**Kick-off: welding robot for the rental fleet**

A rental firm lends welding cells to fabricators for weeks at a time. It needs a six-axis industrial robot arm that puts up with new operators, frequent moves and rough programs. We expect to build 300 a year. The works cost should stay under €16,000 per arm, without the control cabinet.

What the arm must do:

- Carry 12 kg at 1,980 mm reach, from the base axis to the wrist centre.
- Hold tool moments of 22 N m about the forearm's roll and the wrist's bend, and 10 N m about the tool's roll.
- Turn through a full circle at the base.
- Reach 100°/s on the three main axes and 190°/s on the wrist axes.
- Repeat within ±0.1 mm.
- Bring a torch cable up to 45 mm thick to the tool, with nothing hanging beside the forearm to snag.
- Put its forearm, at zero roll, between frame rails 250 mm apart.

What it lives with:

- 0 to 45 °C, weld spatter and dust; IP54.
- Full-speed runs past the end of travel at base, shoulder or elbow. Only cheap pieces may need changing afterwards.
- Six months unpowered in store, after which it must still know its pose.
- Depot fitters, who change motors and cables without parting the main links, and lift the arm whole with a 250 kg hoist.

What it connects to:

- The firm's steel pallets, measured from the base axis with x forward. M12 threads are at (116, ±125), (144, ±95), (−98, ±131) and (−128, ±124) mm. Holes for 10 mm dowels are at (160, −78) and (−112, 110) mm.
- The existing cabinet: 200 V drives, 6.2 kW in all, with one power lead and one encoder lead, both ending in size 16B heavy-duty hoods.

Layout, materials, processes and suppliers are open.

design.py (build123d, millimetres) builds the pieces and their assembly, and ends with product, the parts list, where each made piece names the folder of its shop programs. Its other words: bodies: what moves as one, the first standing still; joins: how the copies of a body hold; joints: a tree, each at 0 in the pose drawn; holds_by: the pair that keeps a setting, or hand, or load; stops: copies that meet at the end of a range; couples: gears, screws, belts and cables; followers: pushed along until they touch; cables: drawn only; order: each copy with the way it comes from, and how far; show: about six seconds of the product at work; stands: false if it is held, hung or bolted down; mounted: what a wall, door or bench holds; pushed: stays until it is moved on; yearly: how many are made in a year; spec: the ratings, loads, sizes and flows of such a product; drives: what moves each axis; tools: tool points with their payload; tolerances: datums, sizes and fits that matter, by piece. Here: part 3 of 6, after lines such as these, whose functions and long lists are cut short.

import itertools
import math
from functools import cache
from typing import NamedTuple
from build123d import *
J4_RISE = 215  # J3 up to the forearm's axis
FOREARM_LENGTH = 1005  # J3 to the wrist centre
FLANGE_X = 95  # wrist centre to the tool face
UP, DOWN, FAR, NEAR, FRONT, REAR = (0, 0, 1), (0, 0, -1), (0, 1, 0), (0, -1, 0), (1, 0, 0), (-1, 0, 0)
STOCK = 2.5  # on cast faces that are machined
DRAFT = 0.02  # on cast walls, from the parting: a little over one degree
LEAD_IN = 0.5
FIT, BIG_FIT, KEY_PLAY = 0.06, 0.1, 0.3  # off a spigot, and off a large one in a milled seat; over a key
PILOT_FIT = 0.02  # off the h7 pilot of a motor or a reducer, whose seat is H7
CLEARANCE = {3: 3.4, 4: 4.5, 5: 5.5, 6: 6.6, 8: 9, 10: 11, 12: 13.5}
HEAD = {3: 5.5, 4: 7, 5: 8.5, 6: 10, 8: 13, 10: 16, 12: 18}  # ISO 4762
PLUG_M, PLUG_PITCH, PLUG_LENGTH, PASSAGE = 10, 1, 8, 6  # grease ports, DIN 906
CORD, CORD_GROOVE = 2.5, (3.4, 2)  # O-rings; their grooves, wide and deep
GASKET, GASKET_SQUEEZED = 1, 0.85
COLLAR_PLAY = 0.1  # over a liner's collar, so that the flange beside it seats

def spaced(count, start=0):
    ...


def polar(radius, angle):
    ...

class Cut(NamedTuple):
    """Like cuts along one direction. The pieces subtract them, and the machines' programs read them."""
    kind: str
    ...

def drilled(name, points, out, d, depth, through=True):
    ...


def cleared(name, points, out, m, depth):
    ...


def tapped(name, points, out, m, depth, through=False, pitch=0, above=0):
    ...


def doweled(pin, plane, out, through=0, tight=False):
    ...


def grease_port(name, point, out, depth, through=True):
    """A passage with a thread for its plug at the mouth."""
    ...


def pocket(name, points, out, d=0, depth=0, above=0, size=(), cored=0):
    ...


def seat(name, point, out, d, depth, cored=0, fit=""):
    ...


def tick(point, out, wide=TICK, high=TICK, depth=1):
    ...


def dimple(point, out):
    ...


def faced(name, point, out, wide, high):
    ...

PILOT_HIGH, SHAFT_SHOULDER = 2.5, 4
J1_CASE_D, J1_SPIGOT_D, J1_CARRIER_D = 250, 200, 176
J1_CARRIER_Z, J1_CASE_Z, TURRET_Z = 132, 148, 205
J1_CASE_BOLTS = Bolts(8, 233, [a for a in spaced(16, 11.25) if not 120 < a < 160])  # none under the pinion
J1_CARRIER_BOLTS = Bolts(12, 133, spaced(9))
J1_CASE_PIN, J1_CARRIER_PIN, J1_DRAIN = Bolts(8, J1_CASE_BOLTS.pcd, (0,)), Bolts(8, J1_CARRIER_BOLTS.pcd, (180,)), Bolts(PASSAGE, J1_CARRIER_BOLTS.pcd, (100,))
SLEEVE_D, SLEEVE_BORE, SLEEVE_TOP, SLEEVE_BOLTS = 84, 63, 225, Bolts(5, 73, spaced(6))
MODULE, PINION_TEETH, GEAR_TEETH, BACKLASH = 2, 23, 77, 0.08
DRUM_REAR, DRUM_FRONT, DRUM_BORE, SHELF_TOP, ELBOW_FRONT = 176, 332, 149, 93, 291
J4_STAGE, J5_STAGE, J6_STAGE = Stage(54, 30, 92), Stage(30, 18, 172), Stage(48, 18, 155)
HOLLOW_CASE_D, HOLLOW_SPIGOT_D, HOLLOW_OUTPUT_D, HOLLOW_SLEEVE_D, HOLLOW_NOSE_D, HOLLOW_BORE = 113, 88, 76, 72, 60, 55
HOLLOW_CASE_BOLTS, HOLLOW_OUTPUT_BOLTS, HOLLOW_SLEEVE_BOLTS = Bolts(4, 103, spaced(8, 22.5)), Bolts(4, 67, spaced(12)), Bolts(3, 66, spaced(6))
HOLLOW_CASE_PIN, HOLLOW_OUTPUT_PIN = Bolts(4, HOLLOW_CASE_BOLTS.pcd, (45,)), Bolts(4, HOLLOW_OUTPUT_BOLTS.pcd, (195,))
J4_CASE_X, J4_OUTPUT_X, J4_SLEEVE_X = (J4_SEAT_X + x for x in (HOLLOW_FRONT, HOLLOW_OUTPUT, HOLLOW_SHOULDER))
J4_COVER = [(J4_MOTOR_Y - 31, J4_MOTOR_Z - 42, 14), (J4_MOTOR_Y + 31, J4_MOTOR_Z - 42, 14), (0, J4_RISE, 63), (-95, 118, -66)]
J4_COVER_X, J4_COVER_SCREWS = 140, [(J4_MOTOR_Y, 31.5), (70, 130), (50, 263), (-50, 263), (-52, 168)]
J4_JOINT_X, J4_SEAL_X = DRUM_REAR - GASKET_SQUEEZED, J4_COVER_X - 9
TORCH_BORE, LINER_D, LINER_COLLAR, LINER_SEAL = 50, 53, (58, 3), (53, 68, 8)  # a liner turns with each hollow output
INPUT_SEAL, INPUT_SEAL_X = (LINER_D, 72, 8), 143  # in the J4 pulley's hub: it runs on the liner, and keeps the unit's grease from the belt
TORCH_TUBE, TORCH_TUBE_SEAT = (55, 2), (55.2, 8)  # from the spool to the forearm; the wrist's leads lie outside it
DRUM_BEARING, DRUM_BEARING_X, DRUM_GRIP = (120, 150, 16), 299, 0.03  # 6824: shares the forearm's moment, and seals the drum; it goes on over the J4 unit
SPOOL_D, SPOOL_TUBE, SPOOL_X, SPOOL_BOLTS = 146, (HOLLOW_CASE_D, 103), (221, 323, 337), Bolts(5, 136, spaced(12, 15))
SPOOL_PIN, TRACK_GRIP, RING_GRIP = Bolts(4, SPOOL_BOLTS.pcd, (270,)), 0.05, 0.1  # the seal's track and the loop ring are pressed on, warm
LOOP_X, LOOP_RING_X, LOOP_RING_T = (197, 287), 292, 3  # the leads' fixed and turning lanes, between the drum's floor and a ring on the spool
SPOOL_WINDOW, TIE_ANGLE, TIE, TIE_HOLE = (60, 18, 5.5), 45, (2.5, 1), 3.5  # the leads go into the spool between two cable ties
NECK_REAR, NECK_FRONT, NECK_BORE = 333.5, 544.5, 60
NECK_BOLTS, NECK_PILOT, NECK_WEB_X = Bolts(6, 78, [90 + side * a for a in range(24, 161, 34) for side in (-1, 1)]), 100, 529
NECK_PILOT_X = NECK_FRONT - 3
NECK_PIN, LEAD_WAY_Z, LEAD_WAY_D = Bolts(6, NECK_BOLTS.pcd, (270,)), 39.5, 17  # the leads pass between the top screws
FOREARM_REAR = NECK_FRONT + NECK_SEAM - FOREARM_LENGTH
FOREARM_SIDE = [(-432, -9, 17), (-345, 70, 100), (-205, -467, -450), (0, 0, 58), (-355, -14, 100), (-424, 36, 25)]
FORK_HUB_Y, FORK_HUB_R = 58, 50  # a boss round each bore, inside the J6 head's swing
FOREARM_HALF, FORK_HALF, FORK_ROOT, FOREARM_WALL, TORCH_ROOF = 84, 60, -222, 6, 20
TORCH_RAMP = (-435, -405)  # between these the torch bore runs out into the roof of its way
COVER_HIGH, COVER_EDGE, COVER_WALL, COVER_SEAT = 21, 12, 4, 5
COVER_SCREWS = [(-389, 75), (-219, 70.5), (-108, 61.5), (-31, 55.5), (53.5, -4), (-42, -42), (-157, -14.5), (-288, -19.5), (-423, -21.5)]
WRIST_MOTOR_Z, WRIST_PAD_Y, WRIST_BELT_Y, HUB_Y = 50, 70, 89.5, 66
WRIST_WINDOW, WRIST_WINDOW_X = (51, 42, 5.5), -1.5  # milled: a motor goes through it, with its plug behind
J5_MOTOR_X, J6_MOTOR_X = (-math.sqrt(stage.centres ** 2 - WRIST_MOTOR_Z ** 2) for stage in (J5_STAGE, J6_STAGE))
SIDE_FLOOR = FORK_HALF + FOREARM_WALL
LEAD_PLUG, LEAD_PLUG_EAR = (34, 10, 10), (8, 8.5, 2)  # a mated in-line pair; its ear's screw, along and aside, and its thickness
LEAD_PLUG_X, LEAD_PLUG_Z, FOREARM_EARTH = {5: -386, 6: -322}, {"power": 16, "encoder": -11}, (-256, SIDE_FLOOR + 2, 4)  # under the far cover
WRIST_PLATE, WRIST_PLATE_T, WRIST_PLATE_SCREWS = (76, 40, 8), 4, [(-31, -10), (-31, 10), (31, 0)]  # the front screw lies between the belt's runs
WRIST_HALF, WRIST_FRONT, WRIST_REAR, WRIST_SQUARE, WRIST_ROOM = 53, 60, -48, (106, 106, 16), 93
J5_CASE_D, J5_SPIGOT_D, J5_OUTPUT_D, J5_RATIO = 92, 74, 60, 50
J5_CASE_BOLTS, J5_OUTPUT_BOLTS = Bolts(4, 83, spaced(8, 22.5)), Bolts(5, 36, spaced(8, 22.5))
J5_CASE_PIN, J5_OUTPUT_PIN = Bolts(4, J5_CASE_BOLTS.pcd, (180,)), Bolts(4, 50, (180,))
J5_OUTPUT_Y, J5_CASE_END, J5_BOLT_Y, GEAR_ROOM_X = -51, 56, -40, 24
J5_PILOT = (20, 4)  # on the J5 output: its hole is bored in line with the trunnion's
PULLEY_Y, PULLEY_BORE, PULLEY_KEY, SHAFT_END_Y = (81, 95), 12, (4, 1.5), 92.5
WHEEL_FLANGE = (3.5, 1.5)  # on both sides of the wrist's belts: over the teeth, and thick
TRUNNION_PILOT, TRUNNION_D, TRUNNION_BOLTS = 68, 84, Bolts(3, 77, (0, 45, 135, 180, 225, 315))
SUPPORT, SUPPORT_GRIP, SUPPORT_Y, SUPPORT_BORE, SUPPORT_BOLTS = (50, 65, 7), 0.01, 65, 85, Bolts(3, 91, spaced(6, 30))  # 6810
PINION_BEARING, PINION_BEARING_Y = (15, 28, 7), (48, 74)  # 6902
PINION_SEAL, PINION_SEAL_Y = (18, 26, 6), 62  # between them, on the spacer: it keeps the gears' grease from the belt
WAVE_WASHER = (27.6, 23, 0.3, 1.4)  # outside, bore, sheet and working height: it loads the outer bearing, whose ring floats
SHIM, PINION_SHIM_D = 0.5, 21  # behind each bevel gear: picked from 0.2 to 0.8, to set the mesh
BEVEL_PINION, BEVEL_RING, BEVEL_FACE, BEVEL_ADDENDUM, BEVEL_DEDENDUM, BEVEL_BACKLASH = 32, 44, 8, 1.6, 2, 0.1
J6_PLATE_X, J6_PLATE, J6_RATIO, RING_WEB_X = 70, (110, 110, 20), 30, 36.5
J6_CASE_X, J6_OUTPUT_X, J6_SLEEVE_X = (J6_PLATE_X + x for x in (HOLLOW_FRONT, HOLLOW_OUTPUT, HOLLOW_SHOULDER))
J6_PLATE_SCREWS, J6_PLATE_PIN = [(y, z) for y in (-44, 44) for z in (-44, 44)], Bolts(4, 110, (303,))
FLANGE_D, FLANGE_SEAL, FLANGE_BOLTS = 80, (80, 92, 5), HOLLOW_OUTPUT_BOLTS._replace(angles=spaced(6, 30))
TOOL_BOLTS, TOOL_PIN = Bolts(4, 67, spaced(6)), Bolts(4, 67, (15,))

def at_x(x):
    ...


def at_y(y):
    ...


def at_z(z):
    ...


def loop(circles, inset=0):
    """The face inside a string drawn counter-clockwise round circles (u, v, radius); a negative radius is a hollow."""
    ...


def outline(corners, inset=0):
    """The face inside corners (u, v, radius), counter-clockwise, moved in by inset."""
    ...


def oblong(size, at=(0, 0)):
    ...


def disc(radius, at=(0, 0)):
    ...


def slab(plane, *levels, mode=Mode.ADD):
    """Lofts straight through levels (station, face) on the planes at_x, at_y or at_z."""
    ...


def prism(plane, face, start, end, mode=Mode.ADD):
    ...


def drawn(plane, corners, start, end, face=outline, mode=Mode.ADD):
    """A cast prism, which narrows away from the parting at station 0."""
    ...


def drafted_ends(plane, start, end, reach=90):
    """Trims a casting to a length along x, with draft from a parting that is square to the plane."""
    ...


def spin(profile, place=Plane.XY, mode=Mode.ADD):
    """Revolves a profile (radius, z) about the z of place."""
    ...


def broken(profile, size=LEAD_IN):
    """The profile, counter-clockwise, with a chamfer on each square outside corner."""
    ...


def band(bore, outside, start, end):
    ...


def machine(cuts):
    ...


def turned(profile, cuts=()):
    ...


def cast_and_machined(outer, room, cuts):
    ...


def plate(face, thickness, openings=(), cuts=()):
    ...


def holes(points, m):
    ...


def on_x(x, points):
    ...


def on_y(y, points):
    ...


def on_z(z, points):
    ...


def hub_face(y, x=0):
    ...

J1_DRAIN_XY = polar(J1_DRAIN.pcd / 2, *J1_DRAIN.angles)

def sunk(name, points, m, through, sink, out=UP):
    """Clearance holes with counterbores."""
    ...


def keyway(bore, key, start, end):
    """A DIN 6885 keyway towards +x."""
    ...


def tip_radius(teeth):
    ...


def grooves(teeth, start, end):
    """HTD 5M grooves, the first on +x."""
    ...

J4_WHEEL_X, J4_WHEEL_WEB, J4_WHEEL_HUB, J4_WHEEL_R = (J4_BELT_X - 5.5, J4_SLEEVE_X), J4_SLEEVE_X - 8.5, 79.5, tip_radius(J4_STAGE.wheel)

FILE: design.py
J4_WHEEL_PROFILE = broken([(INPUT_SEAL[1] / 2, INPUT_SEAL_X), (J4_WHEEL_HUB / 2, INPUT_SEAL_X), (J4_WHEEL_HUB / 2, J4_WHEEL_X[0]), (J4_WHEEL_R, J4_WHEEL_X[0]), (J4_WHEEL_R, J4_SLEEVE_X),
                           (HOLLOW_NOSE_D / 2, J4_SLEEVE_X), (HOLLOW_NOSE_D / 2, J4_WHEEL_WEB), (INPUT_SEAL[1] / 2, J4_WHEEL_WEB)], 0.3)
J4_WHEEL_CUTS = [cleared("screws", HOLLOW_SLEEVE_BOLTS.at(J4_SLEEVE_X), UP, 3, J4_SLEEVE_X - J4_WHEEL_WEB)]


def make_j4_pulley():
    with BuildPart() as pulley:
        spin(J4_WHEEL_PROFILE)
        grooves(J4_STAGE.wheel, *J4_WHEEL_X)
        machine(J4_WHEEL_CUTS)
    return pulley.part


WHEEL_TEETH_Y, WHEEL_FLOOR, WHEEL_RECESS = PULLEY_Y[0] + 3, SHAFT_END_Y + 0.5, 20
FLANGE_FLARE, WHEEL_SCREW_Y = 0.5, WHEEL_FLOOR + 2  # a flange's face falls away from the belt


def wheel_profile(stage):
    """With its inner flange."""
    tip, (over, thick) = tip_radius(stage.wheel), WHEEL_FLANGE
    flange = [(tip + over, WHEEL_TEETH_Y - thick), (tip + over, WHEEL_TEETH_Y - FLANGE_FLARE), (tip + 0.5, WHEEL_TEETH_Y), (tip, WHEEL_TEETH_Y)]
    return broken([(PULLEY_BORE / 2, PULLEY_Y[0]), (9.5, PULLEY_Y[0]), (9.5, WHEEL_TEETH_Y - thick), *flange, (tip, PULLEY_Y[1]),
                   (WHEEL_RECESS / 2, PULLEY_Y[1]), (WHEEL_RECESS / 2, WHEEL_FLOOR), (PULLEY_BORE / 2, WHEEL_FLOOR)], 0.3)


def wheel_flange_profile(stage):
    """The outer flange, through which the end screw holds the wheel."""
    tip, (over, thick), face, boss = tip_radius(stage.wheel), WHEEL_FLANGE, PULLEY_Y[1] + COLLAR_PLAY, (WHEEL_RECESS - BIG_FIT) / 2
    return broken([(CLEARANCE[4] / 2, WHEEL_FLOOR), (boss, WHEEL_FLOOR), (boss, face), (tip + 0.5, face), (tip + over, face + FLANGE_FLARE), (tip + over, face + thick),
                   (HEAD[4] / 2 + 1, face + thick), (HEAD[4] / 2 + 1, WHEEL_SCREW_Y), (CLEARANCE[4] / 2, WHEEL_SCREW_Y)], 0.3)


def wheel(stage):
    with BuildPart() as pulley:
        spin(wheel_profile(stage))
        grooves(stage.wheel, WHEEL_TEETH_Y, PULLEY_Y[1])
        keyway(PULLEY_BORE, PULLEY_KEY, *PULLEY_Y)
    return pulley.part


def make_wrist_pulley():
    return wheel(J5_STAGE)


def make_j6_pulley():
    return wheel(J6_STAGE)


def make_wrist_pulley_flange():
    return turned(wheel_flange_profile(J5_STAGE))


def make_j6_pulley_flange():
    return turned(wheel_flange_profile(J6_STAGE))


J4_COVER_WALL, J4_EAR, J4_EAR_R = 4, 6, 9
J4_BOSS_X, J4_BOSS_R = (J4_SEAL_X - 2, J4_SEAL_X + LINER_SEAL[2]), LINER_SEAL[1] / 2 + 4  # round the seal that keeps dust from the belt


@cache
def j4_cover_outer():
    with BuildPart() as cover:
        slab(at_x, (J4_COVER_X, loop(J4_COVER, 8)), (J4_COVER_X + 9, loop(J4_COVER, 1)), (J4_JOINT_X + STOCK, loop(J4_COVER)))
        slab(at_x, (J4_BOSS_X[0], disc(J4_BOSS_R - 1, (0, J4_RISE))), (J4_COVER_X, disc(J4_BOSS_R + 15, (0, J4_RISE))))
        for point in J4_COVER_SCREWS:
            slab(at_x, (J4_JOINT_X - J4_EAR, disc(J4_EAR_R - 0.5, point)), (J4_JOINT_X + STOCK, disc(J4_EAR_R, point)))
    return cover.part


@cache
def j4_cover_room():
    with BuildPart() as room:
        slab(at_x, (J4_COVER_X + J4_COVER_WALL, loop(J4_COVER, 10)), (J4_COVER_X + 10.5, loop(J4_COVER, 5)), (J4_JOINT_X + STOCK + 1, loop(J4_COVER, J4_COVER_WALL)))
        slab(at_x, (J4_BOSS_X[1], disc(J4_BOSS_R + 5, (0, J4_RISE))), (J4_COVER_X + J4_COVER_WALL + 1, disc(J4_BOSS_R + 15.5, (0, J4_RISE))))  # for the pulley's hub
        slab(at_x, (J4_BOSS_X[0] - 1, disc(LINER_D / 2 - 2, (0, J4_RISE))), (J4_BOSS_X[1] + 1, disc(LINER_D / 2 - 1.5, (0, J4_RISE))))
        slab(at_x, (J4_SEAL_X + STOCK, disc(LINER_SEAL[1] / 2 - STOCK - 0.2, (0, J4_RISE))), (J4_BOSS_X[1] + 1, disc(LINER_SEAL[1] / 2 - STOCK, (0, J4_RISE))))
    return room.part


J4_COVER_CUTS = [
    faced("joint face", (J4_JOINT_X, 6, 152), FRONT, 150, 270),
    cleared("screws", on_x(J4_JOINT_X, J4_COVER_SCREWS), FRONT, 4, J4_EAR),
    seat("seal seat", (J4_BOSS_X[1], 0, J4_RISE), FRONT, LINER_SEAL[1], LINER_SEAL[2], LINER_D - 5),
    pocket("liner hole", [(J4_SEAL_X, 0, J4_RISE)], FRONT, LINER_D + 2, J4_SEAL_X - J4_BOSS_X[0] + 0.5, cored=LINER_D - 5)]
J4_GASKET_OPENINGS = [loop(J4_COVER, J4_COVER_WALL), *holes(J4_COVER_SCREWS, 4)]


def make_j4_cover():
    return cast_and_machined(j4_cover_outer(), j4_cover_room(), J4_COVER_CUTS)


@cache
def j4_gasket_face():
    with BuildSketch() as gasket:
        add(loop(J4_COVER))
        with Locations(*J4_COVER_SCREWS):
            Circle(J4_EAR_R - 1)
    return gasket.face()


def make_j4_gasket():
    return plate(j4_gasket_face(), GASKET, J4_GASKET_OPENINGS)


def liner(rear, collar, *nose):
    """A liner's profile, from a lead-in for its seal to the collar that lies on the reducer's output."""
    rim = (LINER_COLLAR[0] - FIT) / 2
    return broken([(TORCH_BORE / 2, rear), (LINER_D / 2 - 0.7, rear), (LINER_D / 2, rear + 2), (LINER_D / 2, collar - LEAD_IN), (LINER_D / 2 + LEAD_IN, collar), (rim, collar), (rim, collar + LINER_COLLAR[1]),
                   *(nose or [(TORCH_BORE / 2, collar + LINER_COLLAR[1])])], 0.3)


def on_output(face):
    """The corners with which a hub sits on a hollow output, from over the liner's collar to the rim that its seal runs on."""
    floor = face + LINER_COLLAR[1] + COLLAR_PLAY
    return [(LINER_COLLAR[0] / 2, floor), (LINER_COLLAR[0] / 2, face), (HOLLOW_OUTPUT_D / 2, face), (HOLLOW_OUTPUT_D / 2, face - 1.5), (FLANGE_D / 2, face - 1.5)]


J4_LINER_PROFILE = liner(J4_BOSS_X[0] - 2, J4_OUTPUT_X)
TORCH_TUBE_X = SPOOL_X[0] - TORCH_TUBE_SEAT[1], NECK_PILOT_X + TORCH_TUBE_SEAT[1]  # the floors of its seats
SPOOL_SEAT, SPOOL_SHOULDER = (DRUM_BEARING[0] + DRUM_GRIP) / 2, DRUM_BEARING_X + DRUM_BEARING[2]
TRACK_X, TRACK_SEAT, LOOP_RING_SEAT = (J4_OUTPUT_X - 1.5, J4_CASE_X + 1), (HOLLOW_OUTPUT_D + TRACK_GRIP) / 2, (SPOOL_TUBE[0] + 1 + RING_GRIP) / 2
SPOOL_ABUTMENT = 63
SPOOL_PROFILE = broken([
    *on_output(J4_OUTPUT_X)[:2], (TRACK_SEAT, J4_OUTPUT_X), (TRACK_SEAT, TRACK_X[1]), (SPOOL_TUBE[0] / 2, TRACK_X[1]), (SPOOL_TUBE[0] / 2, LOOP_RING_X - 0.5), (LOOP_RING_SEAT, LOOP_RING_X + 0.5),
    (LOOP_RING_SEAT, DRUM_BEARING_X), (SPOOL_SEAT, DRUM_BEARING_X), (SPOOL_SEAT, SPOOL_SHOULDER), (SPOOL_ABUTMENT, SPOOL_SHOULDER), (SPOOL_ABUTMENT, SPOOL_X[1]),
    ((SPOOL_D - BIG_FIT) / 2, SPOOL_X[1]), ((SPOOL_D - BIG_FIT) / 2, SPOOL_X[2]), (SPOOL_TUBE[1] / 2, SPOOL_X[2]), (SPOOL_TUBE[1] / 2, SPOOL_X[0] + 11), (39, SPOOL_X[0] + 3), (39, SPOOL_X[0]),
    (TORCH_TUBE_SEAT[0] / 2, SPOOL_X[0]), (TORCH_TUBE_SEAT[0] / 2, TORCH_TUBE_X[0]), (TORCH_BORE / 2, TORCH_TUBE_X[0]), (TORCH_BORE / 2, on_output(J4_OUTPUT_X)[0][1])])
TRACK_PROFILE = [(HOLLOW_OUTPUT_D / 2 + 0.3, TRACK_X[0]), (FLANGE_D / 2 - LEAD_IN, TRACK_X[0]), (FLANGE_D / 2, TRACK_X[0] + 1.5), (FLANGE_D / 2, TRACK_X[1]),
                 (HOLLOW_OUTPUT_D / 2 + 0.3, TRACK_X[1]), (HOLLOW_OUTPUT_D / 2, TRACK_X[1] - 0.3), (HOLLOW_OUTPUT_D / 2, TRACK_X[0] + 0.3)]
LOOP_RING_PROFILE = broken([(LOOP_RING_SEAT - RING_GRIP / 2, LOOP_RING_X), (DRUM_BORE / 2 - 1, LOOP_RING_X), (DRUM_BORE / 2 - 1, LOOP_RING_X + LOOP_RING_T), (SPOOL_ABUTMENT, LOOP_RING_X + LOOP_RING_T),
                            (SPOOL_ABUTMENT, DRUM_BEARING_X), (LOOP_RING_SEAT - RING_GRIP / 2, DRUM_BEARING_X)])
LEAD_D, EARTH_D = 6, 3.5
TIE_LEGS = [LOOP_X[1] + side * (LEAD_D + TIE[1]) / 2 for side in (-1, 1)]
SPOOL_CUTS = [cleared("output screws", HOLLOW_OUTPUT_BOLTS.at(J4_OUTPUT_X), DOWN, 4, SPOOL_X[0] - J4_OUTPUT_X), doweled(HOLLOW_OUTPUT_PIN, at_z(J4_OUTPUT_X), DOWN, tight=True),
              cleared("neck screws", SPOOL_BOLTS.at(SPOOL_X[2]), UP, 5, SPOOL_X[2] - SPOOL_X[1]), doweled(SPOOL_PIN, at_z(SPOOL_X[2]), UP),
              pocket("window for the leads", [(LOOP_RING_SEAT, 0, LOOP_X[1] - 2)], FRONT, depth=17, size=SPOOL_WINDOW)]
SPOOL_JIG = [drilled("tie holes", [(*polar(SPOOL_TUBE[0] / 2, angle), x) for x in TIE_LEGS], (*polar(1, angle), 0), TIE_HOLE, 6) for angle in (-TIE_ANGLE, TIE_ANGLE)]


def make_j4_liner():
    return turned(J4_LINER_PROFILE)


def make_j4_spool():
    return turned(SPOOL_PROFILE, SPOOL_CUTS + SPOOL_JIG)


def make_seal_track():
    """Hardened and ground for the J4 unit's lip seal; its rear end centres the spool on the output."""
    return turned(TRACK_PROFILE)


def make_loop_ring():
    """The front wall of the leads' room, which turns with them."""
    return turned(LOOP_RING_PROFILE)


def make_torch_tube():
    """Bonded in the forearm, and free to grow in the spool."""
    return turned(band(TORCH_TUBE[0] - 2 * TORCH_TUBE[1], TORCH_TUBE[0], TORCH_TUBE_X[0] + 0.5, TORCH_TUBE_X[1]))


# ================================================================================================ neck and forearm
NECK_R, FOREARM_R = 81, 78  # the flanges


@cache
def neck_outer():
    rear, front = NECK_REAR - STOCK, NECK_FRONT + STOCK
    with BuildPart() as neck:
        with BuildSketch(Plane.XY):
            with BuildLine():
                Polyline((342, NECK_R), (rear - 2, NECK_R), (rear - 2, 0), (front + 2, 0), (front + 2, FOREARM_R), (534, FOREARM_R), (532, 74))
                Spline((532, 74), (526, 65), (508, 61), (450, 62), (390, 67), (356, 73.5), (342, NECK_R))
            make_face()
        revolve(axis=Axis.X)
        drafted_ends(at_y, rear + 0.3, front - 0.3)
        prism(at_y, outline([(343, 86, 1), (366, 53.5, 28), (470, 54.5, 200), (515, 64, 1), (515, 86, 1)]), -70, 70, Mode.SUBTRACT)  # the flat along the top
        for x, r in ((NECK_REAR + 3.5, NECK_R), (NECK_FRONT - 4.5, FOREARM_R)):  # zero marks
            slab(at_y, (-r + 6, outline(oblong((12, 28, 4), (x, 0)))), (-r - 2, outline(oblong((11, 20, 4), (x, 0)))))
    return neck.part


@cache
def neck_room():
    profile = [(0, NECK_REAR - 6), (53, NECK_REAR - 6), (53, 346), (47.5, 366), (47.5, 400), (49, NECK_WEB_X - 10), (46, NECK_WEB_X - STOCK), (NECK_BORE / 2, NECK_WEB_X - STOCK), (NECK_BORE / 2, NECK_FRONT + 6), (0, NECK_FRONT + 6)]
    with BuildPart() as room:
        spin(profile, at_x(0))
    return room.part


NECK_CUTS = [
    faced("rear face", (NECK_REAR, 0, 0), REAR, 176, 170),
    seat("spool seat", (NECK_REAR, 0, 0), REAR, SPOOL_D, SPOOL_X[2] - NECK_REAR, 104),
    tapped("spool screws", SPOOL_BOLTS.on(at_x(SPOOL_X[2])), REAR, 5, 13),
    doweled(SPOOL_PIN, at_x(SPOOL_X[2]), REAR, tight=True),
    faced("front face", (NECK_FRONT, 0, 0), FRONT, 170, 166),
    seat("forearm seat", (NECK_FRONT, 0, 0), FRONT, NECK_PILOT, NECK_FRONT - NECK_PILOT_X, NECK_BORE - 2),
    Cut("back", "face under the screw heads", [(NECK_PILOT_X, 0, 0)], FRONT, 91, NECK_PILOT_X - NECK_WEB_X, cored=NECK_BORE),
    cleared("forearm screws", NECK_BOLTS.on(at_x(NECK_PILOT_X)), FRONT, 6, NECK_PILOT_X - NECK_WEB_X),
    doweled(NECK_PIN, at_x(NECK_PILOT_X), FRONT, NECK_PILOT_X - NECK_WEB_X),
    pocket("way for the wrist's leads", [(NECK_PILOT_X, 0, LEAD_WAY_Z - 3.5)], FRONT, depth=NECK_PILOT_X - NECK_WEB_X + 10, size=(LEAD_WAY_D, LEAD_WAY_D + 7, 6)),
    tick((NECK_REAR + 4, -NECK_R - 2, 0), NEAR, wide=12),
    tick((NECK_FRONT - 5, -FOREARM_R - 2, 0), NEAR, wide=14)]


def make_neck():
    return cast_and_machined(neck_outer(), neck_room(), NECK_CUTS)


FLANGE_FRONT, FOREARM_SPIGOT_X = FOREARM_REAR + 14, NECK_PILOT_X - FOREARM_LENGTH
WRIST_MOTORS = {-1: J5_MOTOR_X, 1: J6_MOTOR_X}  # by the side that the shaft points to
FOREARM_BAY = [(-437, TORCH_BORE / 2 + 6, 5), (TORCH_RAMP[1], TORCH_ROOF + 6, 20), (FORK_ROOT - FOREARM_WALL, TORCH_ROOF + 6, 5), (FORK_ROOT - FOREARM_WALL, 71.7, 3), (-373, 83.2, 95), (-437, 52.5, 10)]  # under a roof of even thickness
TORCH_WAY, FOREARM_WEB = 88, 8


@cache
def forearm_outer():
    """Parted at y = 0."""
    side = FOREARM_HALF + STOCK
    with BuildPart() as flange:
        spin([(0, FOREARM_SPIGOT_X - 6), (NECK_PILOT / 2 + STOCK, FOREARM_SPIGOT_X - 6), (NECK_PILOT / 2 + STOCK, FOREARM_REAR - 3.5), (FOREARM_R, FOREARM_REAR - 2),
              (FOREARM_R, FLANGE_FRONT - 4), (FOREARM_R - 4, FLANGE_FRONT), (54, FLANGE_FRONT + 4), (0, FLANGE_FRONT + 4)], at_x(0))
        drafted_ends(at_z, FOREARM_SPIGOT_X - 1.5, FLANGE_FRONT + 5)
    with BuildPart() as forearm:
        slab(at_y, (-side, loop(FOREARM_SIDE)), (0, loop(FOREARM_SIDE, -DRAFT * side)), (side, loop(FOREARM_SIDE)))
        for way in WRIST_MOTORS:  # gussets
            drawn(at_y, [(FLANGE_FRONT - 2, -54, 1), (-405, -40, 100), (-340, -19, 1), (FLANGE_FRONT - 2, -10, 1)], *sorted((way * TORCH_WAY / 2, way * (TORCH_WAY / 2 + 8))))
        prism(at_z, outline(oblong((400, 2 * FORK_HALF, 14), (FORK_ROOT + 200, 0))), -90, 100, Mode.SUBTRACT)
        for way in WRIST_MOTORS:
            slab(at_y, (way * FORK_HUB_Y, disc(FORK_HUB_R)), (way * (FORK_HALF + 1), disc(FORK_HUB_R + 2)))
        prism(at_x, outline(oblong((TORCH_WAY, 120, 14), (0, TORCH_ROOF - 60))), FLANGE_FRONT - 6, FORK_ROOT + 5, Mode.SUBTRACT)  # the torch cable's way
        add(flange.part)
    return forearm.part


@cache
def forearm_bosses():
    """What stands in the rooms under the covers: the screws' bosses, the hubs, the motors' pads and the earth's."""
    with BuildPart() as bosses:
        for side, x in WRIST_MOTORS.items():
            for point in COVER_SCREWS:
                slab(at_y, (side * 60, disc(6.1, point)), (side * 90, disc(5.5, point)))
            slab(at_y, (side * 60, disc(56)), (side * (HUB_Y + STOCK), disc(55.5)))
            drawn(at_y, oblong((83, 71, 6), (x, WRIST_MOTOR_Z + 8)), *sorted((side * 59, side * (WRIST_PAD_Y + STOCK))))
        slab(at_y, (60, disc(8, FOREARM_EARTH[::2])), (FOREARM_EARTH[1] + STOCK, disc(7, FOREARM_EARTH[::2])))
    return bosses.part


@cache
def forearm_sides():
    """The rooms under the covers."""
    with BuildPart() as rooms:
        for side in WRIST_MOTORS:
            slab(at_y, (side * SIDE_FLOOR, loop(FOREARM_SIDE, FOREARM_WALL + 0.5)), (side * 88, loop(FOREARM_SIDE, FOREARM_WALL)))
        add(forearm_bosses(), mode=Mode.SUBTRACT)
    return rooms.part


@cache
def forearm_room():
    """The motors' bay and the bores."""
    with BuildPart() as room:
        drawn(at_y, FOREARM_BAY, -SIDE_FLOOR - 2, SIDE_FLOOR + 2)
        for side, (x, wide) in itertools.product(WRIST_MOTORS, ((-430, 36), (-237, 32))):  # a web at each end
            prism(at_y, outline(oblong((wide, 90, 2), (x, 50))), side * (SIDE_FLOOR - FOREARM_WEB), side * (SIDE_FLOOR + 3), Mode.SUBTRACT)
        add(forearm_bosses(), mode=Mode.SUBTRACT)
        for side, x in WRIST_MOTORS.items():
            prism(at_y, outline(oblong(WRIST_WINDOW, (x + WRIST_WINDOW_X, WRIST_MOTOR_Z)), STOCK), side * 55, side * 80)
            prism(at_y, disc((J5_SPIGOT_D if side < 0 else SUPPORT_BORE) / 2 - STOCK), side * 50, side * 80)
        spin([(0, FOREARM_REAR - 10), (TORCH_BORE / 2, FOREARM_REAR - 10), (TORCH_BORE / 2, TORCH_RAMP[0]), (TORCH_ROOF - 1, TORCH_RAMP[1]), (0, TORCH_RAMP[1])], at_x(0))
    return room.part


def wrist_plate_fixing(side, y):
    return on_y(side * y, [(WRIST_MOTORS[side] + x, WRIST_MOTOR_Z + z) for x, z in WRIST_PLATE_SCREWS])


def forearm_side_cuts(side, out, bore, bolts):
    return [
        faced("cover face", (-195, side * FOREARM_HALF, 14), out, 520, 156),
        pocket("hub floor", [(0, side * HUB_Y, 0)], out, 99, above=FOREARM_HALF - HUB_Y, cored=bore - 6),
        seat("hub bore", (0, side * HUB_Y, 0), out, bore, HUB_Y - FORK_HUB_Y + 1, bore - 6, "H7"),
        tapped("hub screws", bolts.on(hub_face(side * HUB_Y)), out, bolts.m, HUB_Y - FORK_HUB_Y, True),
        pocket("motor pad", [(WRIST_MOTORS[side], side * WRIST_PAD_Y, WRIST_MOTOR_Z)], out, above=FOREARM_HALF - WRIST_PAD_Y, size=(WRIST_PLATE[0] + 4, WRIST_PLATE[1] + 2, 8.5), cored=-1),
        pocket("motor window", [(WRIST_MOTORS[side] + WRIST_WINDOW_X, side * WRIST_PAD_Y, WRIST_MOTOR_Z)], out, depth=WRIST_PAD_Y - 57, size=WRIST_WINDOW, cored=-1),
        tapped("motor plate screws", wrist_plate_fixing(side, WRIST_PAD_Y), out, 4, WRIST_PAD_Y - 59, True),
        tapped("cover screws", on_y(side * FOREARM_HALF, COVER_SCREWS), out, 4, 9)]


LEAD_PLUGS = {(axis, kind): (x, SIDE_FLOOR, z) for axis, x in LEAD_PLUG_X.items() for kind, z in LEAD_PLUG_Z.items()}
LEAD_EAR_SIDE = {"power": -1, "encoder": 1}  # the ears look at each other
LEAD_PLUG_FIXING = [(x + LEAD_PLUG_EAR[0], y, z + LEAD_EAR_SIDE[kind] * LEAD_PLUG_EAR[1]) for (_, kind), (x, y, z) in LEAD_PLUGS.items()]
FOREARM_JIG = [dimple((FOREARM_SIDE[3][2] + 0.5, FORK_HALF + 3, 0), FRONT)]  # J5's zero, against the J6 plate's
FOREARM_CLAMPS = [drilled("clamping holes", on_y(side * SIDE_FLOOR, [(-422, 38), (-241, 36), (-241, 58)]), out, 6.6, FOREARM_WEB) for side, out in ((-1, NEAR), (1, FAR))]
FOREARM_CUTS = [
    *forearm_side_cuts(-1, NEAR, J5_SPIGOT_D, J5_CASE_BOLTS),
    *forearm_side_cuts(1, FAR, SUPPORT_BORE, SUPPORT_BOLTS),
    doweled(J5_CASE_PIN, hub_face(-HUB_Y), NEAR, tight=True),
    tapped("plug screws", LEAD_PLUG_FIXING, FAR, 3, 8),
    pocket("bare face for the earth", [FOREARM_EARTH], FAR, 16, above=STOCK),
    tapped("earth screw", [FOREARM_EARTH], FAR, 5, 9),
    faced("spigot end", (FOREARM_SPIGOT_X, 0, 0), REAR, 110, 110),
    Cut("spigot", "neck spigot", [(FOREARM_REAR, 0, 0)], REAR, 2 * FOREARM_R + 6, above=FOREARM_REAR - FOREARM_SPIGOT_X, cored=NECK_PILOT - BIG_FIT),
    seat("torch tube seat", (FOREARM_SPIGOT_X, 0, 0), REAR, *TORCH_TUBE_SEAT, TORCH_BORE - 1),
    drilled("way for the wrist's leads", [(FOREARM_SPIGOT_X, 0, LEAD_WAY_Z)], REAR, LEAD_WAY_D, 32),
    doweled(NECK_PIN, at_x(FOREARM_SPIGOT_X), REAR, tight=True),
    tapped("neck screws", NECK_BOLTS.on(at_x(FOREARM_SPIGOT_X)), REAR, 6, 14)]


def make_forearm():
    return cast_and_machined(forearm_outer(), [forearm_sides(), forearm_room()], [*FOREARM_CUTS, *FOREARM_JIG, *FOREARM_CLAMPS])


# A side cover lies on XY, with its joint face on z = 0; it is the near one as seen from outside.
COVER_CROWN = [(-408, -9, 17), *FOREARM_SIDE[1:4], (-340, -12, 98), (-405, 36, 25)]


@cache
def cover_outer():
    with BuildPart() as cover:
        slab(at_z, (-STOCK, loop(FOREARM_SIDE)), (COVER_SEAT - 1, loop(FOREARM_SIDE, 0.3)), (COVER_HIGH - 2, loop(COVER_CROWN, COVER_EDGE - 3)), (COVER_HIGH, loop(COVER_CROWN, COVER_EDGE + 1)))
    return cover.part


@cache
def cover_room():
    with BuildPart() as room:
        slab(at_z, (-STOCK - 1, loop(FOREARM_SIDE, FOREARM_WALL - 0.3)), (COVER_SEAT - 2.5, loop(FOREARM_SIDE, FOREARM_WALL)), (COVER_HIGH - COVER_WALL, loop(COVER_CROWN, COVER_EDGE + 1)))
        for point in COVER_SCREWS:
            slab(at_z, (-STOCK - 2, disc(6.5, point)), (COVER_HIGH, disc(7.5, point)), mode=Mode.SUBTRACT)
    return room.part


def cover_cuts(hand):
    points = [(x, hand * y) for x, y in COVER_SCREWS]
    return [faced("joint face", (-195, hand * 14, 0), DOWN, 520, 156), cleared("screws", on_z(0, points), DOWN, 4, COVER_SEAT), pocket("screw seats", on_z(COVER_SEAT, points), UP, 8.5, above=14)]


def make_near_cover():
    return cast_and_machined(cover_outer(), cover_room(), cover_cuts(1))


def make_far_cover():
    return cast_and_machined(mirror(cover_outer(), Plane.XZ), mirror(cover_room(), Plane.XZ), cover_cuts(-1))


@cache
def cover_gasket_opening():
    with BuildSketch() as opening:
        add(loop(FOREARM_SIDE, FOREARM_WALL))
        with Locations(*COVER_SCREWS):
            Circle(5.5, mode=Mode.SUBTRACT)
    return opening.face()


def make_cover_gasket():
    return plate(loop(FOREARM_SIDE), GASKET, [cover_gasket_opening(), *holes(COVER_SCREWS, 4)])

# ================================================================================================ wrist
WRIST_EAR_X, WRIST_STEP, WRIST_STEP_X, SPOT_FACE = WRIST_FRONT - 12, (100, 100, 8), WRIST_FRONT - 17, 1.5  # the plate's screws stand on a step behind the square flange
WRIST_PORT, WRIST_OUTLET = (16, 0, -51.5), (-28, 0, 62)  # new grease drives the old out on top; the J6 unit shares it, and J4's and J5's are sealed for life


@cache
def wrist_outer():
    """Parted at z = 0."""
    side = WRIST_HALF + STOCK
    with BuildPart() as hubs:
        spin([(0, -side - 1), (43, -side - 1), (44, -40), (44, 40), (43, side + 1), (0, side + 1)], hub_face(0))
        drawn(at_z, oblong((100, 2 * side + 1, 2)), -38, 38, mode=Mode.INTERSECT)  # flats leave room for the key on the corner screws
    with BuildPart() as wrist:
        spin([(0, WRIST_REAR - 5), (38, WRIST_REAR - 5), (42, WRIST_REAR + 14), (49, -12), (52, 14), (52, WRIST_EAR_X + 1), (0, WRIST_EAR_X + 1)], at_x(0))
        for x, end, (wide, high, corner) in ((WRIST_EAR_X, WRIST_FRONT + 5, WRIST_SQUARE), (WRIST_STEP_X, WRIST_EAR_X + 1, WRIST_STEP)):
            with BuildPart():
                prism(at_x, outline(oblong((wide + 4, high, corner))), x - 5, end)
                drawn(at_z, oblong((40, wide + 1.5, 1), (x - SPOT_FACE + 19, 0)), -60, 60, mode=Mode.INTERSECT)
        drafted_ends(at_y, WRIST_REAR - 2, WRIST_FRONT + 2, 60)
        add(hubs.part)
        spin([(0, 30), (14, 30), (9, WRIST_OUTLET[2]), (0, WRIST_OUTLET[2])], Plane((*WRIST_OUTLET[:2], 0)))
    return wrist.part


@cache
def wrist_room():
    with BuildPart() as room:
        spin([(0, WRIST_REAR - 5), (29.5, WRIST_REAR - 5), (29.5, -28), (38, -12), (38, GEAR_ROOM_X - 2), (WRIST_ROOM / 2 - STOCK, GEAR_ROOM_X + 1), (WRIST_ROOM / 2 - STOCK, WRIST_FRONT + 5), (0, WRIST_FRONT + 5)], at_x(0))
        prism(at_y, disc(TRUNNION_PILOT / 2 - STOCK), J5_BOLT_Y + STOCK, WRIST_HALF + 5)
    return room.part


WRIST_CUTS = [
    faced("front face", (WRIST_FRONT, 0, 0), FRONT, 112, 112),
    seat("gear room and plate seat", (WRIST_FRONT, 0, 0), FRONT, WRIST_ROOM, WRIST_FRONT - GEAR_ROOM_X, WRIST_ROOM - 6),
    cleared("plate screws", on_x(WRIST_FRONT, J6_PLATE_SCREWS), FRONT, 5, WRIST_FRONT - WRIST_STEP_X),
    doweled(J6_PLATE_PIN, at_x(WRIST_FRONT), FRONT),
    faced("rear face", (WRIST_REAR, 0, 0), REAR, 84, 84),
    pocket("seats of the plate screws", on_x(WRIST_STEP_X, J6_PLATE_SCREWS), REAR, 9.5, above=SPOT_FACE + 0.5),
    seat("seal seat", (WRIST_REAR, 0, 0), REAR, LINER_SEAL[1], LINER_SEAL[2], 58),
    pocket("J5 face", [(0, -WRIST_HALF, 0)], NEAR, 90, above=2 * STOCK),
    pocket("J5 output seat", [(0, -WRIST_HALF, 0)], NEAR, J5_OUTPUT_D + 2, WRIST_HALF + J5_OUTPUT_Y),
    seat("mouth of the J5 pilot bore", (0, J5_OUTPUT_Y, 0), NEAR, J5_PILOT[0], 1),
    cleared("J5 output screws", J5_OUTPUT_BOLTS.on(hub_face(J5_OUTPUT_Y)), NEAR, 5, J5_BOLT_Y - J5_OUTPUT_Y),
    doweled(J5_OUTPUT_PIN, hub_face(J5_OUTPUT_Y), NEAR, tight=True),
    pocket("trunnion face", [(0, WRIST_HALF, 0)], FAR, 90, above=STOCK, cored=TRUNNION_PILOT - 6),
    seat("trunnion bore", (0, WRIST_HALF, 0), FAR, TRUNNION_PILOT, 30, TRUNNION_PILOT - 6, "H7"),
    pocket("floor under the J5 screws", [(0, J5_BOLT_Y, 0)], FAR, J5_OUTPUT_BOLTS.pcd + 12, above=STOCK),
    seat("J5 pilot bore", (0, J5_BOLT_Y, 0), FAR, J5_PILOT[0], J5_BOLT_Y - J5_OUTPUT_Y + 0.5, fit="H7"),
    tapped("trunnion screw over the gear room", TRUNNION_BOLTS.on(hub_face(WRIST_HALF))[:1], FAR, 3, 7, True),
    tapped("trunnion screws", TRUNNION_BOLTS.on(hub_face(WRIST_HALF))[1:], FAR, 3, 7)]
WRIST_JIG = [tapped("grease port", [WRIST_PORT], DOWN, PLUG_M, 14, True, PLUG_PITCH, 0.5), *grease_port("grease outlet", WRIST_OUTLET, UP, 33)]


def make_wrist_body():
    return cast_and_machined(wrist_outer(), wrist_room(), WRIST_CUTS + WRIST_JIG)


TRUNNION_Y, TRUNNION_SEAT, WASHER_Y = WRIST_HALF + 6, (SUPPORT[0] + SUPPORT_GRIP) / 2, PINION_BEARING_Y[1] - WAVE_WASHER[3]
TRUNNION_PROFILE = broken([
    (PINION_BEARING[1] / 2, PINION_BEARING_Y[0]), ((TRUNNION_PILOT - BIG_FIT) / 2, PINION_BEARING_Y[0]), ((TRUNNION_PILOT - BIG_FIT) / 2, WRIST_HALF), (TRUNNION_D / 2 - 0.5, WRIST_HALF), (TRUNNION_D / 2 - 0.5, TRUNNION_Y),
    (27, TRUNNION_Y), (27, SUPPORT_Y), (TRUNNION_SEAT, SUPPORT_Y), (TRUNNION_SEAT, SUPPORT_Y + 9), (19, SUPPORT_Y + 9), (19, PULLEY_Y[0] - 0.5), (PINION_BEARING[1] / 2, PULLEY_Y[0] - 0.5),
    (PINION_BEARING[1] / 2, WASHER_Y), (12, WASHER_Y), (12, PINION_SEAL_Y), (PINION_SEAL[1] / 2, PINION_SEAL_Y), (PINION_SEAL[1] / 2, PINION_BEARING_Y[0] + PINION_BEARING[2]),
    (PINION_BEARING[1] / 2, PINION_BEARING_Y[0] + PINION_BEARING[2])])
TRUNNION_CUTS = [cleared("screws", TRUNNION_BOLTS.at(TRUNNION_Y), UP, 3, TRUNNION_Y - WRIST_HALF)]
SUPPORT_TOP = HUB_Y + 5
SUPPORT_LIP = SUPPORT_Y + SUPPORT[2] + 0.5  # the outer ring floats: the J5 reducer's bearing locates the wrist
SUPPORT_PROFILE = broken([(SUPPORT[1] / 2, HUB_Y - 3), ((SUPPORT_BORE - BIG_FIT) / 2, HUB_Y - 3), ((SUPPORT_BORE - BIG_FIT) / 2, HUB_Y), (49, HUB_Y), (49, SUPPORT_TOP), (37, SUPPORT_TOP), (37, SUPPORT_Y + 10),
                          (30.5, SUPPORT_Y + 10), (30.5, SUPPORT_LIP), (SUPPORT[1] / 2, SUPPORT_LIP)])
SUPPORT_CUTS = [cleared("screws", SUPPORT_BOLTS.at(SUPPORT_TOP), UP, 3, SUPPORT_TOP - HUB_Y)]

SPACER_PROFILE = broken(band(PINION_BEARING[0] + FIT, PINION_SEAL[0], PINION_BEARING_Y[0] + PINION_BEARING[2], PINION_BEARING_Y[1]), 0.3)


def make_pinion_spacer():
    """Between the inner rings, so that the pulley's screw doesn't draw through the balls; hardened and ground for the seal."""
    return turned(SPACER_PROFILE)


def make_trunnion():
    return turned(TRUNNION_PROFILE, TRUNNION_CUTS)


def make_bearing_plate():
    return turned(SUPPORT_PROFILE, SUPPORT_CUTS)


class Bevel(NamedTuple):
    """A straight bevel gear of 20 degrees with stub teeth, its apex at the origin and a gap on +x."""
    teeth: int
    mate: int

    @property
    def cone(self):
        return math.atan2(self.teeth, self.mate)

    @property
    def heel(self):
        return MODULE * math.hypot(self.teeth, self.mate) / 2

    def point(self, back, high):
        """Radius and z, back from the heel and high above the pitch cone, as the heel measures it."""
        scale = 1 - back / self.heel
        return scale * (self.heel * math.sin(self.cone) + high * math.cos(self.cone)), scale * (self.heel * math.cos(self.cone) - high * math.sin(self.cone))

    def flank(self, high):
        """The way from the apex along a gap's flank, to z = 1."""
        base = math.asin(math.sin(self.cone) * math.cos(math.radians(20)))
        def involute(angle):
            roll = math.acos(min(math.cos(angle) / math.cos(base), 1))
            return roll / math.sin(base) - math.atan(math.tan(roll) / math.sin(base))
        angle = self.cone + math.atan(high / self.heel)
        half = (math.pi / 2 + BEVEL_BACKLASH / MODULE) / self.teeth + involute(angle) - involute(self.cone)
        return Vector(math.tan(angle) * math.cos(half), math.tan(angle) * math.sin(half), 1)

    def cut_teeth(self):
        ways = [self.flank(-BEVEL_DEDENDUM + (BEVEL_DEDENDUM + BEVEL_ADDENDUM + 0.5) * k / 4) for k in range(5)]
        def gap(z):
            left, right = [way * z for way in ways], [Vector(way.X, -way.Y, 1) * z for way in ways[::-1]]
            return Wire([Edge.make_spline(left), Edge.make_line(left[-1], right[0]), Edge.make_spline(right), Edge.make_line(right[-1], left[0])])
        cutter = Solid.make_loft([gap(self.point(BEVEL_FACE, BEVEL_ADDENDUM)[1] - 2), gap(self.point(0, -BEVEL_DEDENDUM)[1] + 1)], ruled=True)
        add([cutter.rotate(Axis.Z, angle) for angle in spaced(self.teeth)], mode=Mode.SUBTRACT)


PINION_CONE, RING_CONE = Bevel(BEVEL_PINION, BEVEL_RING), Bevel(BEVEL_RING, BEVEL_PINION)
PINION_BACK, PINION_NOSE = PINION_BEARING_Y[0] - 1, PINION_CONE.point(BEVEL_FACE, BEVEL_ADDENDUM)[1]
PINION_SHAFT_R = PINION_BEARING[0] / 2
BEVEL_PINION_PROFILE = [
    (0, PINION_NOSE), PINION_CONE.point(BEVEL_FACE, BEVEL_ADDENDUM), PINION_CONE.point(0, BEVEL_ADDENDUM), PINION_CONE.point(0, -(PINION_BACK - MODULE * BEVEL_RING / 2) / math.sin(PINION_CONE.cone)),
    (9.5, PINION_BACK), (9.5, PINION_BEARING_Y[0] - SHIM), (PINION_SHAFT_R, PINION_BEARING_Y[0] - SHIM), (PINION_SHAFT_R, PULLEY_Y[0] - 0.8), (PINION_SHAFT_R - LEAD_IN, PULLEY_Y[0] - 0.3),
    ((PULLEY_BORE - FIT / 2) / 2, PULLEY_Y[0] - 0.3), ((PULLEY_BORE - FIT / 2) / 2, SHAFT_END_Y - LEAD_IN), (PULLEY_BORE / 2 - LEAD_IN, SHAFT_END_Y), (0, SHAFT_END_Y)]
KEY, KEY_Y = (4, 10), PULLEY_Y[0] + 5.5  # DIN 6885 A 4 x 4 x 10
KEYSEAT_DEEP = KEY[0] - PULLEY_KEY[1]
BEVEL_PINION_CUTS = [tapped("end screw", [(0, 0, SHAFT_END_Y)], UP, 4, 9), Cut("keyseat", "keyseat", [(PULLEY_BORE / 2, 0, KEY_Y)], FRONT, depth=KEYSEAT_DEEP, size=(KEY[0], KEY[1] + 0.1, KEY[0] / 2 - 0.01))]
RING_TOE, RING_TIP, RING_HOLLOW, RING_BACK = RING_CONE.point(BEVEL_FACE, BEVEL_ADDENDUM), RING_CONE.point(0, BEVEL_ADDENDUM), RING_CONE.point(BEVEL_FACE, -3), J6_SLEEVE_X - SHIM
BEVEL_RING_PROFILE = [(HOLLOW_NOSE_D / 2, RING_WEB_X), (RING_HOLLOW[0], RING_WEB_X), RING_HOLLOW, RING_TOE, RING_TIP, (RING_TIP[0], RING_BACK), (HOLLOW_NOSE_D / 2 + LEAD_IN, RING_BACK), (HOLLOW_NOSE_D / 2, RING_BACK - LEAD_IN)]
BEVEL_RING_CUTS = [cleared("screws", HOLLOW_SLEEVE_BOLTS.at(RING_WEB_X), DOWN, 3, RING_BACK - RING_WEB_X)]
RING_SHIM_FACE, RING_SHIM_OPENINGS = disc(HOLLOW_SLEEVE_D / 2 + 1), [disc(HOLLOW_NOSE_D / 2 + 0.1), *holes([point[:2] for point in HOLLOW_SLEEVE_BOLTS.at(0)], 3)]


def make_ring_shim():
    return plate(RING_SHIM_FACE, SHIM, RING_SHIM_OPENINGS)


def make_bevel_pinion():
    with BuildPart() as pinion:
        spin(BEVEL_PINION_PROFILE)
        PINION_CONE.cut_teeth()
        machine(BEVEL_PINION_CUTS)
    return pinion.part


def make_bevel_ring():
    with BuildPart() as ring:
        spin(BEVEL_RING_PROFILE)
        RING_CONE.cut_teeth()
        machine(BEVEL_RING_CUTS)
    return ring.part


J6_PLATE_FACE = outline(oblong(J6_PLATE))
J6_PILOT_X = WRIST_FRONT - 3
J6_PLATE_CUTS = [
    Cut("spigot", "spigot", [(0, 0, WRIST_FRONT)], DOWN, 146, above=WRIST_FRONT - J6_PILOT_X, cored=WRIST_ROOM - BIG_FIT),
    tapped("body screws", on_z(WRIST_FRONT, J6_PLATE_SCREWS), DOWN, 5, J6_PLATE_X - WRIST_FRONT, True),
    doweled(J6_PLATE_PIN, at_z(WRIST_FRONT), DOWN, tight=True),
    tapped("reducer screws", HOLLOW_CASE_BOLTS.at(WRIST_FRONT), DOWN, 4, J6_PLATE_X - WRIST_FRONT, True),
    seat("reducer bore", (0, 0, J6_PLATE_X), UP, HOLLOW_SPIGOT_D, J6_PLATE_X - J6_PILOT_X + 0.5, fit="H7"),
    doweled(HOLLOW_CASE_PIN, at_z(J6_PLATE_X), UP, tight=True)]
J6_PLATE_JIG = [dimple((J6_PLATE[0] / 2, 0, (WRIST_FRONT + J6_PLATE_X) / 2), FRONT)]


def make_j6_plate():
    with BuildPart() as piece:
        prism(at_z, J6_PLATE_FACE, J6_PILOT_X, J6_PLATE_X)
        machine(J6_PLATE_CUTS + J6_PLATE_JIG)
    return piece.part


FLANGE_BORE = LINER_D / 2 + 0.1
FLANGE_PROFILE = broken([*on_output(J6_OUTPUT_X), (FLANGE_D / 2, FLANGE_X), (FLANGE_BORE, FLANGE_X), (FLANGE_BORE, on_output(J6_OUTPUT_X)[0][1])])
FLANGE_CUTS = [*sunk("output screws", FLANGE_BOLTS.at(FLANGE_X), 4, FLANGE_X - J6_OUTPUT_X, 4.5), tapped("tool screws", TOOL_BOLTS.at(FLANGE_X), UP, 4, 7.5),
               doweled(TOOL_PIN, at_z(FLANGE_X), UP), doweled(HOLLOW_OUTPUT_PIN, at_z(FLANGE_X), UP, FLANGE_X - J6_OUTPUT_X, tight=True), tick((FLANGE_D / 2 - 1, 0, FLANGE_X), UP, wide=5)]
J6_LINER_PROFILE = liner(WRIST_REAR - 2, J6_OUTPUT_X, (LINER_D / 2, J6_OUTPUT_X + LINER_COLLAR[1]), (LINER_D / 2, FLANGE_X - 0.5), (TORCH_BORE / 2, FLANGE_X - 0.5))


def make_tool_flange():
    return turned(FLANGE_PROFILE, FLANGE_CUTS)


def make_j6_liner():
    return turned(J6_LINER_PROFILE)


PINION_WASHER = (27, 6, 3)  # across, screw, thick


def make_pinion_washer():
    across, m, thick = PINION_WASHER
    return plate(disc(across / 2), thick, holes([(0, 0)], m))


# ================================================================================================ bought: motors
RUN = 0.05  # a side, where a bought unit's parts run on each other


def by_diameter(corners):
    return [(d / 2, z) for d, z in corners]


def race(d, z, mode):
    """A unit's own bearing, drawn as a rib in a groove."""
    gap = RUN * (mode == Mode.SUBTRACT)
    spin(band(d - 2, d + 4 + 2 * gap, z - 2 - gap, z + 2 + gap), mode=mode)


def ring_groove(bore, z, into, at=(0, 0)):
    wide, deep = CORD_GROOVE
    spin(band(bore + CORD - wide, bore + CORD + wide, z, z + into * deep), Plane((*at, 0)), Mode.SUBTRACT)


def servo_section(motor):
    """The body, with its corners notched for the screws."""
    half, notch = motor.flange / 2 - 2 * motor.ribbed, HEAD[motor.bolts.m] / 2 + 1.5
    inner = motor.bolts.pcd / math.sqrt(8) - notch
    with BuildSketch(mode=Mode.PRIVATE) as body:
        add(outline([(*tuple(Vector(u, v).rotate(Axis.Z, turn))[:2], r) for turn in spaced(4) for u, v, r in ((half, inner, 1), (inner, inner, notch), (inner, half, 1))]))
        if motor.ribbed:
            with PolarLocations(half, 4), Locations(*((0, side * v) for side in (-1, 1) for v in (31, 42, 53))):
                Rectangle(20, 6, mode=Mode.SUBTRACT)
    return body.face()


def servo_ring(motor):
    """The bore of the O-ring in a large motor's flange."""
    return round(motor.pilot) + 2


def power_plug(motor):
    wide, long, high, behind = motor.plug
    return Vector(0, (motor.flange + high) / 2, -behind - long / 2), (wide, high + 4 * motor.ribbed, long)


def encoder_plug(motor):
    high = min(motor.flange * 0.125, 16)
    return Vector(0, motor.flange * 0.375 + high / 2, motor.lengths[2] / 2 - sum(motor.lengths)), (1.5 * high + 4, high + 2, motor.lengths[2] - 6)


def add_plug(middle, size):
    wide, high, long = size
    prism(at_z, outline(oblong((wide, high, high / 5), (0, middle.Y))), middle.Z - long / 2, middle.Z + long / 2)


def make_servo_case(motor):
    corner = (motor.flange / math.sqrt(2) - motor.bolts.pcd / 2 - 1.2 * motor.bolts.m) / (math.sqrt(2) - 1)
    collar, bore, end = motor.shaft[0] + 4, motor.flange / 2 + 1, -motor.lengths[0]
    with BuildPart() as case:
        prism(at_z, outline(oblong((motor.flange, motor.flange, corner))), -motor.plate, 0)
        prism(at_z, servo_section(motor), end, -motor.plate)
        spin(broken(band(0, motor.pilot - PILOT_FIT, 0, PILOT_HIGH), 0.3))
        middle, (wide, high, long) = power_plug(motor)
        add_plug(middle - Vector(0, 0.5 + 2 * motor.ribbed), (wide, high + 1, long))
        spin(by_diameter([(0, end), (collar + 2 * RUN, end), (collar + 2 * RUN, end + 4), (bore, end + 4), (bore, -motor.plate - 4), (collar + 2 * RUN, -motor.plate - 4), (collar + 2 * RUN, PILOT_HIGH), (0, PILOT_HIGH)]), mode=Mode.SUBTRACT)
        race(collar, -motor.plate / 2 - 1, Mode.SUBTRACT)
        if motor.end_m:
            ring_groove(servo_ring(motor), 0, -1)
        machine([cleared("screws", motor.bolts.at(0), UP, motor.bolts.m, motor.plate)])
    return case.part


def shaft_end(motor):
    return [tapped("end screw", [(0, 0, motor.shaft[1])], UP, motor.end_m, 3 * motor.end_m)] if motor.end_m else []


def make_servo_rotor(motor):
    (d, length), collar, core, end = motor.shaft, motor.shaft[0] + 4, motor.flange / 2, -motor.lengths[0]
    tail = end - motor.lengths[1] - 4
    with BuildPart() as rotor:
        spin(by_diameter([(0, tail), (collar, tail), (collar, end + 5), (core, end + 5), (core, -motor.plate - 5), (collar, -motor.plate - 5), (collar, SHAFT_SHOULDER),
                          (d - FIT / 2, SHAFT_SHOULDER), (d - FIT / 2, length - LEAD_IN), (d - 2 * LEAD_IN, length), (0, length)]))
        race(collar, -motor.plate / 2 - 1, Mode.ADD)
        key_ends = SHAFT_SHOULDER + (7 if motor.end_m else 1), length - 3
        prism(at_x, outline(oblong((motor.key[0] - FIT / 2, key_ends[1] - key_ends[0], motor.key[0] / 2 - 0.1), (0, sum(key_ends) / 2))), d / 2 - 2, d / 2 + motor.key[1])
        machine(shaft_end(motor))
    return rotor.part


def make_servo_brake(motor):
    with BuildPart() as brake:
        prism(at_z, servo_section(motor), -motor.lengths[0], -sum(motor.lengths[:2]))
        prism(at_z, disc(motor.shaft[0] / 2 + 2.5), -motor.lengths[0], -sum(motor.lengths[:2]), Mode.SUBTRACT)
    return brake.part


def make_servo_encoder(motor):
    top, end, across = -sum(motor.lengths[:2]), -sum(motor.lengths), motor.flange * 0.75
    with BuildPart() as encoder:
        spin(broken(by_diameter([(0, end), (across, end), (across, top), (motor.shaft[0] + 5, top), (motor.shaft[0] + 5, top - 5), (0, top - 5)]), 1.5))
        middle, size = encoder_plug(motor)
        add_plug(middle - Vector(0, 1), size)
    return encoder.part


# ================================================================================================ bought: reducers
def unit_part(corners, cuts=(), ribs=(), races=(), rings=()):
    """A reducer's case, output or input, by its outside."""
    with BuildPart() as part:
        spin(broken(by_diameter(corners), 0.4))
        for d, z in ribs:
            race(d, z, Mode.ADD)
        for d, z in races:
            race(d, z, Mode.SUBTRACT)
        for ring in rings:
            ring_groove(*ring)
        machine(cuts)
    return part.part


def loose(d):
    return d + 2 * RUN


CASE_RING, CARRIER_RING, CENTRE_RING, PORT_RING, J3_CASE_RING = 203, 97, 36, 14, 132  # O-rings, by their bore; each keeps grease from the bolt holes
J1_CASE_CUTS = [cleared("bolts", J1_CASE_BOLTS.at(J1_CASE_Z), DOWN, 8, TURRET_Z - J1_CASE_Z), doweled(J1_CASE_PIN, at_z(TURRET_Z), UP)]
J1_CARRIER_CUTS = [tapped("bolts", J1_CARRIER_BOLTS.at(J1_CARRIER_Z), DOWN, 12, 22), doweled(J1_CARRIER_PIN, at_z(J1_CARRIER_Z), DOWN),
                   drilled("grease way", J1_DRAIN.at(J1_CARRIER_Z), DOWN, PASSAGE, TURRET_Z - J1_CARRIER_Z)]
J1_SLEEVE_CUTS = [tapped("gear screws", SLEEVE_BOLTS.at(SLEEVE_TOP), UP, 5, 12)]


def make_j1_case():
    top, bore = TURRET_Z + 6, loose(J1_CARRIER_D)
    return unit_part([(bore, J1_CASE_Z), (J1_CASE_D, J1_CASE_Z), (J1_CASE_D, TURRET_Z), (J1_SPIGOT_D - PILOT_FIT, TURRET_Z), (J1_SPIGOT_D - PILOT_FIT, top), (loose(SLEEVE_D), top), (loose(SLEEVE_D), top - 12), (bore, top - 12)],
                     J1_CASE_CUTS, races=[(J1_CARRIER_D, J1_CASE_Z + 8), (J1_CARRIER_D, top - 22), (SLEEVE_D, top - 6)], rings=[(CASE_RING, TURRET_Z, -1)])


def make_j1_carrier():
    top, bore, outside = TURRET_Z - 7, SLEEVE_D + 1, J1_CARRIER_D - PILOT_FIT
    return unit_part([(SLEEVE_BORE, J1_CARRIER_Z), (outside, J1_CARRIER_Z), (outside, top), (bore, top), (bore, J1_CASE_Z), (SLEEVE_BORE, J1_CASE_Z)],
                     J1_CARRIER_CUTS, ribs=[(J1_CARRIER_D, J1_CASE_Z + 8), (J1_CARRIER_D, TURRET_Z - 16)], rings=[(CARRIER_RING, J1_CARRIER_Z, 1), (PORT_RING, J1_CARRIER_Z, 1, J1_DRAIN_XY)])
